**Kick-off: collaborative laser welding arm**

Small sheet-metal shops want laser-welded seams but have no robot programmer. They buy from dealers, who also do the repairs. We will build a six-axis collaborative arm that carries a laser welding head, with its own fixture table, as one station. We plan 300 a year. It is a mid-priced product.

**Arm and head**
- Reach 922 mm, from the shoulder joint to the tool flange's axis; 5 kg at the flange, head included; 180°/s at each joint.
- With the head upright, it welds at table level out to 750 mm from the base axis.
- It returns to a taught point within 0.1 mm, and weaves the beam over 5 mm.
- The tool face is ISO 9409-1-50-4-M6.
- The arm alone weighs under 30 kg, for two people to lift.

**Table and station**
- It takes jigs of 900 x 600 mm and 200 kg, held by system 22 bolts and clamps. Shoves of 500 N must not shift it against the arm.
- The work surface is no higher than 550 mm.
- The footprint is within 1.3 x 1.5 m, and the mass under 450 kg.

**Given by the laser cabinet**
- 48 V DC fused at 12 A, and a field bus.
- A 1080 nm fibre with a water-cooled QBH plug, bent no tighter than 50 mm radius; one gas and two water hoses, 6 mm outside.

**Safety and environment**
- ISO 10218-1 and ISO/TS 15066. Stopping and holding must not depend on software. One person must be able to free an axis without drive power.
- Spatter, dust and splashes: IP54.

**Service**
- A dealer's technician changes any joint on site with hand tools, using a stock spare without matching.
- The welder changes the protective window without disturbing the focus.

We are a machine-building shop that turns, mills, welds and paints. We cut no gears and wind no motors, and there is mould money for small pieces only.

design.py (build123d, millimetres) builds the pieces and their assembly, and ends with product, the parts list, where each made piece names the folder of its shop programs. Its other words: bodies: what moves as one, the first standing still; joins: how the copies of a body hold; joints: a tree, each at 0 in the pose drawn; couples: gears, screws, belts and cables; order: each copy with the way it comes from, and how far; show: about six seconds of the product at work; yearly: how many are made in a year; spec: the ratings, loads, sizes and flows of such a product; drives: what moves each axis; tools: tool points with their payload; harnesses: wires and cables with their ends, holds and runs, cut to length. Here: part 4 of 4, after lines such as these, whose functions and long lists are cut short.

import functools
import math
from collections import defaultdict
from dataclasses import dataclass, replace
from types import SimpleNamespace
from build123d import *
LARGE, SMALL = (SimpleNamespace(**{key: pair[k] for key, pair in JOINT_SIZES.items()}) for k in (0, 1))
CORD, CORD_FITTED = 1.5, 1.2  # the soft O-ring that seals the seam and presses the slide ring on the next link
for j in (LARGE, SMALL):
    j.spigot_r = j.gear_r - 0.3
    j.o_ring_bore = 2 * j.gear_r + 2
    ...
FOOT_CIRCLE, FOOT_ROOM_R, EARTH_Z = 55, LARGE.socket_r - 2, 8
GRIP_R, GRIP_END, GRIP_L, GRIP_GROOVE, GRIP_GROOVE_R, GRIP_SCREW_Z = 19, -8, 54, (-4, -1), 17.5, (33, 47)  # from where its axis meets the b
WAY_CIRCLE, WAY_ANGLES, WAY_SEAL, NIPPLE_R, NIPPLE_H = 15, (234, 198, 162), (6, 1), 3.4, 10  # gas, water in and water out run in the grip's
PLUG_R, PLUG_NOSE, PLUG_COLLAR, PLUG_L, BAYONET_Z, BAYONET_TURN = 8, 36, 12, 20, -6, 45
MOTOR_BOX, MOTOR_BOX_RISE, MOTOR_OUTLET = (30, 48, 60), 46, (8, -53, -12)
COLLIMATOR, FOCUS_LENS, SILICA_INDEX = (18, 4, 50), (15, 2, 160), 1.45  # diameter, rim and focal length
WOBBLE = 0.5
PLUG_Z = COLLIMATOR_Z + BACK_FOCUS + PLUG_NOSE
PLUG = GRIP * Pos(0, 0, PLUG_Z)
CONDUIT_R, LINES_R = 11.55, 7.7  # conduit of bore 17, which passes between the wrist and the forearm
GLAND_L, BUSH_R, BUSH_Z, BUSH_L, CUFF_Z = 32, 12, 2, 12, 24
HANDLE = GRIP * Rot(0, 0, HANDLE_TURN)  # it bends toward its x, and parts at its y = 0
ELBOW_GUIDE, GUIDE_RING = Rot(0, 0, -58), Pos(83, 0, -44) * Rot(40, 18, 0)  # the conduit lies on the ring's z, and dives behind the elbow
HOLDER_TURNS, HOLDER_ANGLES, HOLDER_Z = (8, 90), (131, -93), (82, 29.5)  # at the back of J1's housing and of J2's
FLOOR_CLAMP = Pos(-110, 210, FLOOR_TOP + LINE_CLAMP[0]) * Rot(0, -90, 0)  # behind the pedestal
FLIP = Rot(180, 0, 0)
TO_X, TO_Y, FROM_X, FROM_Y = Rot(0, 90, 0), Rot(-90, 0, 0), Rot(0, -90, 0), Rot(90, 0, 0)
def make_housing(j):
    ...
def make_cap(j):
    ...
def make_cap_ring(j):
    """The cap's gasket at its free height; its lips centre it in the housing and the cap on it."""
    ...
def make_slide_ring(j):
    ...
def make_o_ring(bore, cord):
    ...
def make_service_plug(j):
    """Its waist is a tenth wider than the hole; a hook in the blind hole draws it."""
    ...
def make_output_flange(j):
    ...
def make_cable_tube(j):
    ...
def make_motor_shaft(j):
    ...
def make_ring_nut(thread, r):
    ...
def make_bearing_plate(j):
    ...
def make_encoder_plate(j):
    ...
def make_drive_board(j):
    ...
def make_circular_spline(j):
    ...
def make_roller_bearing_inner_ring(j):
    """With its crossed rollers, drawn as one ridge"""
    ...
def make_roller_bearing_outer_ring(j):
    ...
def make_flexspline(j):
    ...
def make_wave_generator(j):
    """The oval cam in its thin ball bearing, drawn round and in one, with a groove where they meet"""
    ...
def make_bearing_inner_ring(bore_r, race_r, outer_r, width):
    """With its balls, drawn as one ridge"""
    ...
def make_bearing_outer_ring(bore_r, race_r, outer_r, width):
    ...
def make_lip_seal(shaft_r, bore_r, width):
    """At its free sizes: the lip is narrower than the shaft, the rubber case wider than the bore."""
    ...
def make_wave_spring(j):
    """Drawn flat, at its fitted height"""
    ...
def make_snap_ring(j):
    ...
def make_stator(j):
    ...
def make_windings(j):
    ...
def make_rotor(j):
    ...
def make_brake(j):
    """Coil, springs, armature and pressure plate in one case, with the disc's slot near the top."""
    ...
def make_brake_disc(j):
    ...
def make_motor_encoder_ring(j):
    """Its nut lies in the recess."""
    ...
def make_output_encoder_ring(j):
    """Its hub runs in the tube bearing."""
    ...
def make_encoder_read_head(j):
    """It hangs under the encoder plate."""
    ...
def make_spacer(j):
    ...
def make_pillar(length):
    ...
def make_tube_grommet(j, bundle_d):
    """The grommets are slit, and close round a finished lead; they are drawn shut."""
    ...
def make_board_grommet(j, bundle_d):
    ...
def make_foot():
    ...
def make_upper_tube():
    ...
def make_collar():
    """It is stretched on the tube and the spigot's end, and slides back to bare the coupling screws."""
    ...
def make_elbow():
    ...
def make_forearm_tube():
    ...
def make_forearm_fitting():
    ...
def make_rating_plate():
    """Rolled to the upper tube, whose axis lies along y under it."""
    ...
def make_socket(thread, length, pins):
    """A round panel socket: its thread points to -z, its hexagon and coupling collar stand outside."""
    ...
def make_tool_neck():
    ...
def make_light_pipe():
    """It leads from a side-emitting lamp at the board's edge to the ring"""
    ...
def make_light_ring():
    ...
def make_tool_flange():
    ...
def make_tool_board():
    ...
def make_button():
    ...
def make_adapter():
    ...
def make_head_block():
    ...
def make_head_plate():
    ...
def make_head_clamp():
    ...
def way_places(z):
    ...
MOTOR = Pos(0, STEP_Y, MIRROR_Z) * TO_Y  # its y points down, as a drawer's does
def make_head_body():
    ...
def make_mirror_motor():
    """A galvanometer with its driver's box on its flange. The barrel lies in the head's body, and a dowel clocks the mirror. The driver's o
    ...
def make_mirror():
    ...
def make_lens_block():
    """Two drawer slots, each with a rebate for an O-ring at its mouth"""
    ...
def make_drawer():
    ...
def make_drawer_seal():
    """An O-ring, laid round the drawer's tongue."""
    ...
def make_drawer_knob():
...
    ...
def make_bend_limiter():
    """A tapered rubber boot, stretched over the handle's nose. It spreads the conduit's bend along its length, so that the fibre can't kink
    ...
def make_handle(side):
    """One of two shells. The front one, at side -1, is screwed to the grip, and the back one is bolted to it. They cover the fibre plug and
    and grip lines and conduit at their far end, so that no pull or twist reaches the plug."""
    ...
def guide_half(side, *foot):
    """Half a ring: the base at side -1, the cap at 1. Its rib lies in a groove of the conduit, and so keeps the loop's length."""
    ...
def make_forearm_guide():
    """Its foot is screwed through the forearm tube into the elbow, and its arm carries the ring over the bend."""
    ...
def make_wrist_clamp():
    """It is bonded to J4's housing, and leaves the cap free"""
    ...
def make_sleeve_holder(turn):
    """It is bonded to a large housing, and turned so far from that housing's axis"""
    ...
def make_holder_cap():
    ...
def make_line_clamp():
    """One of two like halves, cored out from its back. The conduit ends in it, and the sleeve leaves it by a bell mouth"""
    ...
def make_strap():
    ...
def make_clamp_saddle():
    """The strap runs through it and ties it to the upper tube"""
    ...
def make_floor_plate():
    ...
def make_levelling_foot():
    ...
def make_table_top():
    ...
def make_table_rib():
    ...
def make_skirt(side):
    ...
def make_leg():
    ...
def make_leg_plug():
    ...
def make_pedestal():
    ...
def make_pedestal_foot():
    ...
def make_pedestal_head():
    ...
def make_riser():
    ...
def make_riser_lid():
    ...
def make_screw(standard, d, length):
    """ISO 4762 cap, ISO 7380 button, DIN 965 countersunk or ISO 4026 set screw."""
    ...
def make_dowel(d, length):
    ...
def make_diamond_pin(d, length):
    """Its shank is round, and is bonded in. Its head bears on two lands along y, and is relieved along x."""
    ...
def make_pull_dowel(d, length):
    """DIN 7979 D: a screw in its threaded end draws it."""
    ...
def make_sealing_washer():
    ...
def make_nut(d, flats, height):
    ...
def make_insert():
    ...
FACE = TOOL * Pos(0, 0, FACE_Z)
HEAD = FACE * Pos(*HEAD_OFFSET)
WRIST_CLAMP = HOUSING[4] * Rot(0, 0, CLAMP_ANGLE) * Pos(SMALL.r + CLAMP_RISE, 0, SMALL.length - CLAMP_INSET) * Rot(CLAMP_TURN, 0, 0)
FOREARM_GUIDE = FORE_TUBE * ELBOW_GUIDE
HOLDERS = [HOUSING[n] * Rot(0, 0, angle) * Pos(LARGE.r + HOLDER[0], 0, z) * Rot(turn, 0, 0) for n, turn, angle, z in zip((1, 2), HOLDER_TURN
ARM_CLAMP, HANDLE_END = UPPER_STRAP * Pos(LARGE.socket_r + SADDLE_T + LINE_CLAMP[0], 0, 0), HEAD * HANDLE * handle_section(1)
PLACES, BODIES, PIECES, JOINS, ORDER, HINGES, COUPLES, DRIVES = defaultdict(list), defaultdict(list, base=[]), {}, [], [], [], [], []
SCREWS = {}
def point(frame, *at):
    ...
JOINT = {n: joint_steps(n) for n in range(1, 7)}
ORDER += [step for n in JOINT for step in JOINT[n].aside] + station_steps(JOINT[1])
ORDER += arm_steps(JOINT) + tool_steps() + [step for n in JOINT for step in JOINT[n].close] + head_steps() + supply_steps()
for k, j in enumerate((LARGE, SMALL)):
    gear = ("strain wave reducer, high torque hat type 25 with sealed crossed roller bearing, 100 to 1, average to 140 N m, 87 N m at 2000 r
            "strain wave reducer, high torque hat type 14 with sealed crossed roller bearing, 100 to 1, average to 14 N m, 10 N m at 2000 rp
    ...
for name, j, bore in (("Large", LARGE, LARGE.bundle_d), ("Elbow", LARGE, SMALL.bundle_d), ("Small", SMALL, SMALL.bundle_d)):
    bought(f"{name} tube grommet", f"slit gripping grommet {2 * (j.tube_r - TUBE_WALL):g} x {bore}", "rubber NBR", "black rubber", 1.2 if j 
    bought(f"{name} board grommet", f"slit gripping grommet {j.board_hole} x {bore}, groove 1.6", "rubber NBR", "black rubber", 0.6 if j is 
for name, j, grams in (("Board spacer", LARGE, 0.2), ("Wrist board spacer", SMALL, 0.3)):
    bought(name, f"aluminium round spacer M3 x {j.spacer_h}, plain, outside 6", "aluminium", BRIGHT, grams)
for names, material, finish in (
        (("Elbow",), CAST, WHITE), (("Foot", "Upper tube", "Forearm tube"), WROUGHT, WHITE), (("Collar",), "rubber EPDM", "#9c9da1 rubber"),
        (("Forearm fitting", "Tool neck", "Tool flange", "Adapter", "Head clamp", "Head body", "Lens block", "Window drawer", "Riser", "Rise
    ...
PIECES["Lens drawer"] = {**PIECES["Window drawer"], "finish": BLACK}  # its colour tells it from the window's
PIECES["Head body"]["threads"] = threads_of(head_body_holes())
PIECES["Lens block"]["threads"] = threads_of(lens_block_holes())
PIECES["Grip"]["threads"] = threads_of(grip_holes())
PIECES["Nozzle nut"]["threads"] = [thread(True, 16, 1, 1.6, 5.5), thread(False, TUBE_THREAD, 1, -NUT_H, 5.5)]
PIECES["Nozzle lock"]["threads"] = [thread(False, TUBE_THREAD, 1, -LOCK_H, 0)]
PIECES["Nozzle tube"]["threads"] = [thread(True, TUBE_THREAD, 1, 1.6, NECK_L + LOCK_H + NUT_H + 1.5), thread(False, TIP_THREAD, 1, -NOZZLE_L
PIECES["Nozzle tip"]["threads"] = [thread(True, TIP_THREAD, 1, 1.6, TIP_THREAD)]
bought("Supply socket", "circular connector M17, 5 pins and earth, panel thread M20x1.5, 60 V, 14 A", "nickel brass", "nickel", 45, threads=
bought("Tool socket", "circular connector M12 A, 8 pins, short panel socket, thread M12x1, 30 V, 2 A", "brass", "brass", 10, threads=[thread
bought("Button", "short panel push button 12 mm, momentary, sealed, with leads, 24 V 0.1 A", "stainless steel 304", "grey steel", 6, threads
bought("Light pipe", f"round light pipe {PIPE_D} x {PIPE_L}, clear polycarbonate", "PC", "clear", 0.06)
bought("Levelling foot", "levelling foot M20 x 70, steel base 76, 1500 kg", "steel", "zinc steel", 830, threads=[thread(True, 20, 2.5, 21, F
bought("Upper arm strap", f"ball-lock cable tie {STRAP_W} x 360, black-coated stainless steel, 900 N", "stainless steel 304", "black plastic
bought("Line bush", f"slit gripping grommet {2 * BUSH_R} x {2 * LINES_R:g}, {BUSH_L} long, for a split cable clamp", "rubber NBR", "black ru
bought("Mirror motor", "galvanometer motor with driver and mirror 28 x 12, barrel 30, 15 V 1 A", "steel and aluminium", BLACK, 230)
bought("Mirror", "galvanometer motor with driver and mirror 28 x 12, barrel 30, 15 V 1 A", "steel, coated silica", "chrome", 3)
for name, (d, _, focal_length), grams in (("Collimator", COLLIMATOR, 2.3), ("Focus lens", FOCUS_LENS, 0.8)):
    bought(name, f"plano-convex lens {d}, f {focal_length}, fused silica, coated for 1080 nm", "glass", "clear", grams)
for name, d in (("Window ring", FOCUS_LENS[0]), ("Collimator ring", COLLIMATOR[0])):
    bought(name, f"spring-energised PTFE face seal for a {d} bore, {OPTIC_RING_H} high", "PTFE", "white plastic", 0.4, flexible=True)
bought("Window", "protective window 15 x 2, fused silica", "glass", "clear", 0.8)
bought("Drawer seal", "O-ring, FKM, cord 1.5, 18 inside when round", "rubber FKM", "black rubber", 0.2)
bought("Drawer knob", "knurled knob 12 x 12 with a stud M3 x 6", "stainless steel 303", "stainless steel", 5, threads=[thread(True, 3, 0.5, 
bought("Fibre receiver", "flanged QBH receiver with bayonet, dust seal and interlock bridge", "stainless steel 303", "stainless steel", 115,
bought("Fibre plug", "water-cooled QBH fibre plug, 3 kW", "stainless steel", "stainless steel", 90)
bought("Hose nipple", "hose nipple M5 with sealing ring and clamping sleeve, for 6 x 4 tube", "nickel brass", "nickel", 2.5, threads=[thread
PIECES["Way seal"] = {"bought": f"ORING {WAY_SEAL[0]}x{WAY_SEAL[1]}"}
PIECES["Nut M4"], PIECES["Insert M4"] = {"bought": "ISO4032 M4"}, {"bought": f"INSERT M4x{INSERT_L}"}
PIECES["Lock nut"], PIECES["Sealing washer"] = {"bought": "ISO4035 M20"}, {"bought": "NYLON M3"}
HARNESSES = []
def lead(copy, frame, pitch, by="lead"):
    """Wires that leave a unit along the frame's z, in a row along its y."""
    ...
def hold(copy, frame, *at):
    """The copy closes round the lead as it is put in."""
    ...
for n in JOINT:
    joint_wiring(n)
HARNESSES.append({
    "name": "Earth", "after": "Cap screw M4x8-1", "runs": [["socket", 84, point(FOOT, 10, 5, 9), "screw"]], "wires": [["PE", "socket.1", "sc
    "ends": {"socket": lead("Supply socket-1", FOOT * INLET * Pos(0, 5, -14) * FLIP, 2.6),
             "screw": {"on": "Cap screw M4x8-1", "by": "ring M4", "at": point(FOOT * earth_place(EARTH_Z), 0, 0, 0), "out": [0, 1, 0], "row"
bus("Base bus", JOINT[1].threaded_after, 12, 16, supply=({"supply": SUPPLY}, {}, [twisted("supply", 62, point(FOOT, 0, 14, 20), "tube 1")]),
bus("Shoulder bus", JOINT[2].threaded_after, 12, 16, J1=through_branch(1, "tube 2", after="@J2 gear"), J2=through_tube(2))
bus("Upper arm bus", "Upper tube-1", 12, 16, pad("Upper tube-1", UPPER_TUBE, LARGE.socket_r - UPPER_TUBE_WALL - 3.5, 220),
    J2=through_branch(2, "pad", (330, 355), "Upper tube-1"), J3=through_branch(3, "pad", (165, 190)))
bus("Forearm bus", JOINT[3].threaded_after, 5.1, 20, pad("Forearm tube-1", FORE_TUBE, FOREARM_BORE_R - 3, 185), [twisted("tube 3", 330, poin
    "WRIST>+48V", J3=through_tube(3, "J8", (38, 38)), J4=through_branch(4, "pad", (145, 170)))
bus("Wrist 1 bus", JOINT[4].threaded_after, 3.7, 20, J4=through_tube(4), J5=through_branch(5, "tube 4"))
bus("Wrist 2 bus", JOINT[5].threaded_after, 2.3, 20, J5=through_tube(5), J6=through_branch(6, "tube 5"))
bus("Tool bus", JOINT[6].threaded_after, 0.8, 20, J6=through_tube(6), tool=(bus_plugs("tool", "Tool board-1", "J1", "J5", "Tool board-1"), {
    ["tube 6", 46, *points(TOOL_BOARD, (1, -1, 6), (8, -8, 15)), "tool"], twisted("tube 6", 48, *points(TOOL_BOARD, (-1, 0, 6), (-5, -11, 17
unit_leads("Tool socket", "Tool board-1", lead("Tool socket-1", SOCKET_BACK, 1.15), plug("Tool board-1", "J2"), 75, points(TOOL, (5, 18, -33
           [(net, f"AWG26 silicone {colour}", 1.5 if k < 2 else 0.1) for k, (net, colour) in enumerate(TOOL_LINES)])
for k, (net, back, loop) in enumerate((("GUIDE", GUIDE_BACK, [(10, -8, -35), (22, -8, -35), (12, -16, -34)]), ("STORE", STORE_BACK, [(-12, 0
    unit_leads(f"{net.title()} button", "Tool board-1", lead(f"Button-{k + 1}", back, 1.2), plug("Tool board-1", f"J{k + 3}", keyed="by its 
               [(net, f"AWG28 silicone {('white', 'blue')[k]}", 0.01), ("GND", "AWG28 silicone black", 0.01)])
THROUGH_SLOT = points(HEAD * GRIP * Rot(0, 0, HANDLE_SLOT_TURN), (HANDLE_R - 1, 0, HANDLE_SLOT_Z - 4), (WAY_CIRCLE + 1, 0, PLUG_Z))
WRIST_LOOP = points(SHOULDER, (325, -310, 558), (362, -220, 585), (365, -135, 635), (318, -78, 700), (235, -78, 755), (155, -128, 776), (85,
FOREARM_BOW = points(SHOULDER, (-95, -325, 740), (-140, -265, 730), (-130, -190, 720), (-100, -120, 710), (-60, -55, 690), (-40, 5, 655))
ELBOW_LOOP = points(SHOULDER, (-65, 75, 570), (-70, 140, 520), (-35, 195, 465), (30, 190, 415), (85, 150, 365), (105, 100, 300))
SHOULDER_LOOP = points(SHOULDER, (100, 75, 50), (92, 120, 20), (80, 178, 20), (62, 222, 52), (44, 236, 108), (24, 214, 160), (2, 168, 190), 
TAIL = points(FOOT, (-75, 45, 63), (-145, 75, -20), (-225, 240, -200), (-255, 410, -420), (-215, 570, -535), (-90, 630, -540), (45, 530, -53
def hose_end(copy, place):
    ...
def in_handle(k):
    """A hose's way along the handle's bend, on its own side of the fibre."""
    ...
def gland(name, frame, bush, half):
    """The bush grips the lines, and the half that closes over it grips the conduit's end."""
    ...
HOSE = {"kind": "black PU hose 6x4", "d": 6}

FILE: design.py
GAS_IN, WATER_IN, WATER_OUT = (hose_end(f"Hose nipple-{k}", place) for k, place in enumerate(way_places(GRIP_L + NIPPLE_H), 1))
HARNESSES.append({  # the chiller's water passes the grip and the head's body, then the fibre plug
    "name": "Water link", "after": "Fibre plug-1", "ends": {"grip": WATER_OUT, "plug": hose_end("Fibre plug-1", way_places(PLUG_Z)[-1] * FLIP)},
    "runs": [["grip", 36, "plug"]], "cables": [{**HOSE, "from": "grip", "to": "plug"}]})
HARNESSES.append({
    "name": "Head supply", "after": "Handle front-1",
    "ends": {"fibre": lead("Fibre plug-1", HEAD * PLUG * Pos(0, 0, PLUG_L), 1, "mould"),
             "gas": GAS_IN, "water": WATER_IN, "return": hose_end("Fibre plug-1", way_places(PLUG_Z + PLUG_COLLAR)[-1]),
             "mirror": lead("Mirror motor-1", HEAD * MOTOR * Pos(MOTOR_OUTLET) * TO_X, 1, "mould"),
             "cabinet": {"by": "open", "at": [-420, 480, CONDUIT_R], "out": [0.6, -0.8, 0]}},
    "holds": {**gland("handle", HANDLE_END, "Line bush-1", "Handle back-1"), **gland("arm", ARM_CLAMP, "Line bush-2", "Line clamp-3"), **gland("floor", FLOOR_CLAMP, "Line bush-3", "Line clamp-4"),
              "wrist": hold("Guide cap-1", WRIST_CLAMP, 0, 0, 0), "elbow": hold("Guide cap-2", FOREARM_GUIDE * GUIDE_RING, 0, 0, 0),
              "waist": hold("Holder cap-1", HOLDERS[0], 0, 0, 0), "shoulder": hold("Holder cap-2", HOLDERS[1], 0, 0, 0)},
    "runs": [["fibre", 128, point(HEAD * HANDLE * handle_section(0.5), 0, 0, 0), "handle"],
             *([end, length, *in_handle(k), "handle"] for k, (end, length) in enumerate((("gas", 205), ("water", 196), ("return", 141)))), ["mirror", 258, *THROUGH_SLOT, "handle"],
             *([name, CUFF_Z - BUSH_Z - BUSH_L / 2, f"{name} cuff"] for name in ("handle", "arm", "floor")),
             {"via": ["handle cuff", 855, *WRIST_LOOP, "wrist", 505, *FOREARM_BOW, "elbow", 525, *ELBOW_LOOP, "arm cuff"], "cover": "conduit 17"},
             {"via": ["arm", 153, "shoulder", 700, *SHOULDER_LOOP, "waist", 2100, *TAIL, "floor"], "cover": "sleeve"},
             {"via": ["floor cuff", 450, [-230, 235, 112], [-320, 330, 70], "cabinet"], "cover": "conduit 17"}],
    "cables": [{"kind": "fibre", "d": 5, "from": "cabinet", "to": "fibre"}, *[{**HOSE, "from": "cabinet", "to": end} for end in ("water", "return", "gas")],
               {"kind": "8x0.14 screened robot cable", "d": 5.4, "from": "cabinet", "to": "mirror", "amps": 1}]})

# ---------------------------------------------------------------- Show
SEAM = [
    (-27.4, 39.4, -5.3, -24.8, -11.9, -130), (-32.7, 19.1, 24, -39.7, -14.6, -100), (-31.3, -2.4, 47.7, -50.2, -14.2, -70), (-14.6, -17.6, 61, -57.1, -6.2, -40),
    (11.3, -10.1, 57.4, -60.2, 7.7, -10), (22.6, 8.4, 39.1, -52.2, 14.3, 20), (22.1, 27.4, 13.2, -37.4, 14.7, 50)]
ABOVE_START, ABOVE_END = (-27, 31, -8, -14, -12, -130), (22, 20, 5, -22, 15, 50)


def go_to(angles, seconds, wobble=0, **more):
    return {"move": {f"J{n}": angle for n, angle in enumerate(angles, 1)} | {"wobble": wobble}, "seconds": seconds, **more}


SHOW = [{"light": True, "seconds": 0.2}, go_to(ABOVE_START, 1), go_to(SEAM[0], 0.5), *(go_to(angles, 0.5, WOBBLE * (-1) ** k, steady=True) for k, angles in enumerate(SEAM[1:])),
        go_to(ABOVE_END, 0.5), go_to([0] * 6, 1)]


def copies(name, piece):
    return [place * piece for place in PLACES[name]]


def screw_copies(name):
    return copies(name, make_screw(*SCREWS[name]))


if __name__ == "__main__":
    assembly = Compound(children=[
        *copies("Floor plate", make_floor_plate()),  # Floor plate
        *copies("Table top", make_table_top()),  # Table top
        *copies("Long skirt", make_skirt(0)),  # Long skirt
        *copies("Short skirt", make_skirt(1)),  # Short skirt
        *copies("Table rib", make_table_rib()),  # Table rib
        *copies("Leg", make_leg()),  # Leg
        *copies("Leg plug", make_leg_plug()),  # Leg plug
        *copies("Pedestal foot", make_pedestal_foot()),  # Pedestal foot
        *copies("Pedestal", make_pedestal()),  # Pedestal
        *copies("Pedestal head", make_pedestal_head()),  # Pedestal head
        *copies("Riser lid", make_riser_lid()),  # Riser lid
        *copies("Dowel 8x20", make_dowel(8, 20)),  # Dowel 8x20
        *copies("Levelling foot", make_levelling_foot()),  # Levelling foot
        *copies("Lock nut", make_nut(20, 30, 10)),  # Lock nut
        *copies("Foot", make_foot()),  # Foot
        *copies("Supply socket", make_socket(20, 14, 6)),  # Supply socket
        *copies("Riser", make_riser()),  # Riser
        *copies("Dowel 5x12", make_dowel(5, 12)),  # Dowel 5x12
        *copies("Large housing", make_housing(LARGE)),  # Large housing
        *copies("Large shaft seal", make_lip_seal(LARGE.track_r, LARGE.seal_r, LARGE.seal_w)),  # Large shaft seal
        *copies("Large stator", make_stator(LARGE)),  # Large stator
        *copies("Large windings", make_windings(LARGE)),  # Large windings
        *copies("Large seam seal", make_o_ring(LARGE.o_ring_bore, CORD)),  # Large seam seal
        *copies("Large hat seal", make_o_ring(*LARGE.hat_seal)),  # Large hat seal
        *copies("Large spline seal", make_o_ring(*LARGE.spline_seal)),  # Large spline seal
        *copies("Large snap ring", make_snap_ring(LARGE)),  # Large snap ring
        *copies("Large roller bearing outer ring", make_roller_bearing_outer_ring(LARGE)),  # Large roller bearing outer ring
        *copies("Large roller bearing inner ring", make_roller_bearing_inner_ring(LARGE)),  # Large roller bearing inner ring
        *copies("Large flexspline", make_flexspline(LARGE)),  # Large flexspline
        *copies("Large circular spline", make_circular_spline(LARGE)),  # Large circular spline
        *copies("Large wave generator", make_wave_generator(LARGE)),  # Large wave generator
        *copies("Large motor shaft", make_motor_shaft(LARGE)),  # Large motor shaft
        *copies("Large output flange", make_output_flange(LARGE)),  # Large output flange
        *copies("Large cable tube", make_cable_tube(LARGE)),  # Large cable tube
        *copies("Large nose seal", make_lip_seal(LARGE.journal_r, LARGE.nose_seal_r, LARGE.nose_seal_w)),  # Large nose seal
        *copies("Large tube grommet", make_tube_grommet(LARGE, LARGE.bundle_d)),  # Large tube grommet
        *copies("Large bearing outer ring", make_bearing_outer_ring(*LARGE.shaft_bearing)),  # Large bearing outer ring
        *copies("Large bearing inner ring", make_bearing_inner_ring(*LARGE.shaft_bearing)),  # Large bearing inner ring
        *copies("Large slide ring", make_slide_ring(LARGE)),  # Large slide ring
        *copies("Large rotor", make_rotor(LARGE)),  # Large rotor
        *copies("Large motor encoder ring", make_motor_encoder_ring(LARGE)),  # Large motor encoder ring
        *copies("Large output encoder ring", make_output_encoder_ring(LARGE)),  # Large output encoder ring
        *copies("Large shaft nut", make_ring_nut(*LARGE.shaft_nut)),  # Large shaft nut
        *copies("Large tube nut", make_ring_nut(*LARGE.tube_nut)),  # Large tube nut
        *copies("Large tube bearing outer ring", make_bearing_outer_ring(*LARGE.tube_bearing)),  # Large tube bearing outer ring
        *copies("Large tube bearing inner ring", make_bearing_inner_ring(*LARGE.tube_bearing)),  # Large tube bearing inner ring
        *copies("Large drive board", make_drive_board(LARGE)),  # Large drive board
        *copies("Large board grommet", make_board_grommet(LARGE, LARGE.bundle_d)),  # Large board grommet
        *copies("Large brake", make_brake(LARGE)),  # Large brake
        *copies("Large encoder read head", make_encoder_read_head(LARGE)),  # Large encoder read head
        *copies("Large wave spring", make_wave_spring(LARGE)),  # Large wave spring
        *copies("Large bearing plate", make_bearing_plate(LARGE)),  # Large bearing plate
        *copies("Pillar M3x25+12", make_pillar(25)),  # Pillar M3x25+12
        *copies("Large brake disc", make_brake_disc(LARGE)),  # Large brake disc
        *copies("Large encoder plate", make_encoder_plate(LARGE)),  # Large encoder plate
        *copies("Board spacer", make_spacer(LARGE)),  # Board spacer
        *copies("Wrist board spacer", make_spacer(SMALL)),  # Wrist board spacer
        *copies("Pillar M3x16+12", make_pillar(16)),  # Pillar M3x16+12
        *copies("Pillar M3x18+12", make_pillar(18)),  # Pillar M3x18+12
        *copies("Elbow tube grommet", make_tube_grommet(LARGE, SMALL.bundle_d)),  # Elbow tube grommet
        *copies("Elbow board grommet", make_board_grommet(LARGE, SMALL.bundle_d)),  # Elbow board grommet
        *copies("Large service plug", make_service_plug(LARGE)),  # Large service plug
        *copies("Large cap ring", make_cap_ring(LARGE)),  # Large cap ring
        *copies("Large cap", make_cap(LARGE)),  # Large cap
        *copies("Sealing washer", make_sealing_washer()),  # Sealing washer
        *copies("Small housing", make_housing(SMALL)),  # Small housing
        *copies("Small shaft seal", make_lip_seal(SMALL.track_r, SMALL.seal_r, SMALL.seal_w)),  # Small shaft seal
        *copies("Small stator", make_stator(SMALL)),  # Small stator
        *copies("Small windings", make_windings(SMALL)),  # Small windings
        *copies("Small seam seal", make_o_ring(SMALL.o_ring_bore, CORD)),  # Small seam seal
        *copies("Small hat seal", make_o_ring(*SMALL.hat_seal)),  # Small hat seal
        *copies("Small spline seal", make_o_ring(*SMALL.spline_seal)),  # Small spline seal
        *copies("Small snap ring", make_snap_ring(SMALL)),  # Small snap ring
        *copies("Small roller bearing outer ring", make_roller_bearing_outer_ring(SMALL)),  # Small roller bearing outer ring
        *copies("Small roller bearing inner ring", make_roller_bearing_inner_ring(SMALL)),  # Small roller bearing inner ring
        *copies("Small flexspline", make_flexspline(SMALL)),  # Small flexspline
        *copies("Small circular spline", make_circular_spline(SMALL)),  # Small circular spline
        *copies("Small wave generator", make_wave_generator(SMALL)),  # Small wave generator
        *copies("Small motor shaft", make_motor_shaft(SMALL)),  # Small motor shaft
        *copies("Small output flange", make_output_flange(SMALL)),  # Small output flange
        *copies("Small cable tube", make_cable_tube(SMALL)),  # Small cable tube
        *copies("Small nose seal", make_lip_seal(SMALL.journal_r, SMALL.nose_seal_r, SMALL.nose_seal_w)),  # Small nose seal
        *copies("Small tube grommet", make_tube_grommet(SMALL, SMALL.bundle_d)),  # Small tube grommet
        *copies("Small bearing outer ring", make_bearing_outer_ring(*SMALL.shaft_bearing)),  # Small bearing outer ring
        *copies("Small bearing inner ring", make_bearing_inner_ring(*SMALL.shaft_bearing)),  # Small bearing inner ring
        *copies("Small slide ring", make_slide_ring(SMALL)),  # Small slide ring
        *copies("Small rotor", make_rotor(SMALL)),  # Small rotor
        *copies("Small motor encoder ring", make_motor_encoder_ring(SMALL)),  # Small motor encoder ring
        *copies("Small output encoder ring", make_output_encoder_ring(SMALL)),  # Small output encoder ring
        *copies("Small shaft nut", make_ring_nut(*SMALL.shaft_nut)),  # Small shaft nut
        *copies("Small tube nut", make_ring_nut(*SMALL.tube_nut)),  # Small tube nut
        *copies("Small tube bearing outer ring", make_bearing_outer_ring(*SMALL.tube_bearing)),  # Small tube bearing outer ring
        *copies("Small tube bearing inner ring", make_bearing_inner_ring(*SMALL.tube_bearing)),  # Small tube bearing inner ring
        *copies("Small drive board", make_drive_board(SMALL)),  # Small drive board
        *copies("Small board grommet", make_board_grommet(SMALL, SMALL.bundle_d)),  # Small board grommet
        *copies("Small brake", make_brake(SMALL)),  # Small brake
        *copies("Small encoder read head", make_encoder_read_head(SMALL)),  # Small encoder read head
        *copies("Small wave spring", make_wave_spring(SMALL)),  # Small wave spring
        *copies("Small bearing plate", make_bearing_plate(SMALL)),  # Small bearing plate
        *copies("Pillar M3x22+12", make_pillar(22)),  # Pillar M3x22+12
        *copies("Small brake disc", make_brake_disc(SMALL)),  # Small brake disc
        *copies("Small encoder plate", make_encoder_plate(SMALL)),  # Small encoder plate
        *copies("Pull dowel 5x16", make_pull_dowel(*LARGE.dowel)),  # Pull dowel 5x16
        *copies("Pull dowel 4x12", make_pull_dowel(*SMALL.dowel)),  # Pull dowel 4x12
        *copies("Small service plug", make_service_plug(SMALL)),  # Small service plug
        *copies("Small cap ring", make_cap_ring(SMALL)),  # Small cap ring
        *copies("Small cap", make_cap(SMALL)),  # Small cap
        *copies("Collar", make_collar()),  # Collar
        *copies("Upper tube", make_upper_tube()),  # Upper tube
        *copies("Elbow", make_elbow()),  # Elbow
        *copies("Forearm tube", make_forearm_tube()),  # Forearm tube
        *copies("Forearm fitting", make_forearm_fitting()),  # Forearm fitting

        *copies("Tool neck", make_tool_neck()),  # Tool neck
        *copies("Tool board", make_tool_board()),  # Tool board
        *copies("Light pipe", make_light_pipe()),  # Light pipe
        *copies("Light ring", make_light_ring()),  # Light ring
        *copies("Tool flange", make_tool_flange()),  # Tool flange
        *copies("Tool socket", make_socket(12, 10, 8)),  # Tool socket
        *copies("Button", make_button()),  # Button
        *copies("Grip", make_grip()),  # Grip
        *copies("Collimator", make_lens(*COLLIMATOR)),  # Collimator
        *copies("Collimator ring", make_optic_ring(COLLIMATOR[0])),  # Collimator ring
        *copies("Fibre receiver", make_fibre_receiver()),  # Fibre receiver
        *copies("Fibre plug", make_fibre_plug()),  # Fibre plug
        *copies("Window drawer", make_drawer()),  # Window drawer
        *copies("Lens drawer", make_drawer()),  # Lens drawer
        *copies("Drawer seal", make_drawer_seal()),  # Drawer seal
        *copies("Drawer knob", make_drawer_knob()),  # Drawer knob
        *copies("Window", make_window()),  # Window
        *copies("Window ring", make_optic_ring(FOCUS_LENS[0])),  # Window ring
        *copies("Lens block", make_lens_block()),  # Lens block
        *copies("Focus lens", make_lens(*FOCUS_LENS)),  # Focus lens
        *copies("Head body", make_head_body()),  # Head body
        *copies("Mirror motor", make_mirror_motor()),  # Mirror motor
        *copies("Mirror", make_mirror()),  # Mirror
        *copies("Hose nipple", make_hose_nipple()),  # Hose nipple
        *copies("Way seal", make_o_ring(*WAY_SEAL)),  # Way seal
        *copies("Nozzle nut", make_nozzle_nut()),  # Nozzle nut
        *copies("Nozzle lock", make_nozzle_lock()),  # Nozzle lock
        *copies("Nozzle tube", make_nozzle_tube()),  # Nozzle tube
        *copies("Nozzle tip", make_nozzle_tip()),  # Nozzle tip
        *copies("Head plate", make_head_plate()),  # Head plate
        *copies("Head clamp", make_head_clamp()),  # Head clamp
        *copies("Adapter", make_adapter()),  # Adapter
        *copies("Diamond pin 3x10", make_diamond_pin(3, 10)),  # Diamond pin 3x10
        *copies("Diamond pin 5x12", make_diamond_pin(5, 12)),  # Diamond pin 5x12
        *copies("Diamond pin 6x16", make_diamond_pin(6, 16)),  # Diamond pin 6x16
        *copies("Diamond pin 8x20", make_diamond_pin(8, 20)),  # Diamond pin 8x20
        *copies("Dowel 6x16", make_dowel(6, 16)),  # Dowel 6x16
        *copies("Dowel 3x10", make_dowel(3, 10)),  # Dowel 3x10
        *copies("Head block", make_head_block()),  # Head block
        *copies("Rating plate", make_rating_plate()),  # Rating plate
        *copies("Handle front", make_handle(-1)),  # Handle front
        *copies("Handle back", make_handle(1)),  # Handle back
        *copies("Bend limiter", make_bend_limiter()),  # Bend limiter
        *copies("Wrist clamp", make_wrist_clamp()),  # Wrist clamp
        *copies("Shoulder holder", make_sleeve_holder(HOLDER_TURNS[0])),  # Shoulder holder
        *copies("Upper arm holder", make_sleeve_holder(HOLDER_TURNS[1])),  # Upper arm holder
        *copies("Holder cap", make_holder_cap()),  # Holder cap
        *copies("Forearm guide", make_forearm_guide()),  # Forearm guide
        *copies("Guide cap", guide_half(1)),  # Guide cap
        *copies("Line clamp", make_line_clamp()),  # Line clamp
        *copies("Clamp saddle", make_clamp_saddle()),  # Clamp saddle
        *copies("Line bush", make_line_bush()),  # Line bush
        *copies("Upper arm strap", make_strap()),  # Upper arm strap
        *copies("Insert M4", make_insert()),  # Insert M4
        *copies("Nut M4", make_nut(4, 7, 3.2)),  # Nut M4
        *screw_copies("Cap screw M4x16"),  # Cap screw M4x16
        *screw_copies("Cap screw M4x50"),  # Cap screw M4x50
        *screw_copies("Cap screw M4x8"),  # Cap screw M4x8
        *screw_copies("Cap screw M12x30"),  # Cap screw M12x30
        *screw_copies("Cap screw M10x150"),  # Cap screw M10x150
        *screw_copies("Cap screw M8x35"),  # Cap screw M8x35
        *screw_copies("Cap screw M3x12"),  # Cap screw M3x12
        *screw_copies("Cap screw M4x30"),  # Cap screw M4x30
        *screw_copies("Countersunk screw M4x16"),  # Countersunk screw M4x16
        *screw_copies("Cap screw M4x20"),  # Cap screw M4x20
        *screw_copies("Button screw M3x8"),  # Button screw M3x8
        *screw_copies("Cap screw M2x8"),  # Cap screw M2x8
        *screw_copies("Cap screw M3x20"),  # Cap screw M3x20
        *screw_copies("Countersunk screw M3x12"),  # Countersunk screw M3x12
        *screw_copies("Cap screw M3x16"),  # Cap screw M3x16
        *screw_copies("Cap screw M2.5x10"),  # Cap screw M2.5x10
        *screw_copies("Countersunk screw M3x10"),  # Countersunk screw M3x10
        *screw_copies("Cap screw M2.5x5"),  # Cap screw M2.5x5
        *screw_copies("Cap screw M3x25"),  # Cap screw M3x25
        *screw_copies("Set screw M3x3"),  # Set screw M3x3
        *screw_copies("Button screw M4x10"),  # Button screw M4x10
        *screw_copies("Set screw M5x5"),  # Set screw M5x5
        *screw_copies("Cap screw M3x40"),  # Cap screw M3x40
        *screw_copies("Cap screw M3x10"),  # Cap screw M3x10
        *screw_copies("Cap screw M5x20"),  # Cap screw M5x20
        *screw_copies("Cap screw M6x30"),  # Cap screw M6x30
        *screw_copies("Cap screw M6x40"),  # Cap screw M6x40
        *screw_copies("Cap screw M6x50"),  # Cap screw M6x50
    ])

product = {
    "name": "Collaborative laser welding arm",
    "yearly": 300,
    "pieces": PIECES,
    "bodies": BODIES,
    "joins": JOINS,
    "joints": HINGES,
    "couples": COUPLES,
    "drives": DRIVES,
    "tools": [{"on": "Tool flange-1", "at": point(FACE, 0, 0, 0), "payload_kg": 5}],  # the bare flange's rating, of which head and bracket take 3 kg
    "harnesses": HARNESSES,
    "order": ORDER,
    "show": SHOW,
    # Mass: the arm's 22 kg, and an estimated 3 kg of head and bracket and 353 kg of ribbed table, pedestal and floor plate
    "spec": {"grams": 378000, "volts": 48, "watts": 260, "ip": 54, "mates": [["Tool flange-1", "PCD 50"], ["Foot-1", f"PCD {2 * FOOT_CIRCLE}"]]},
}
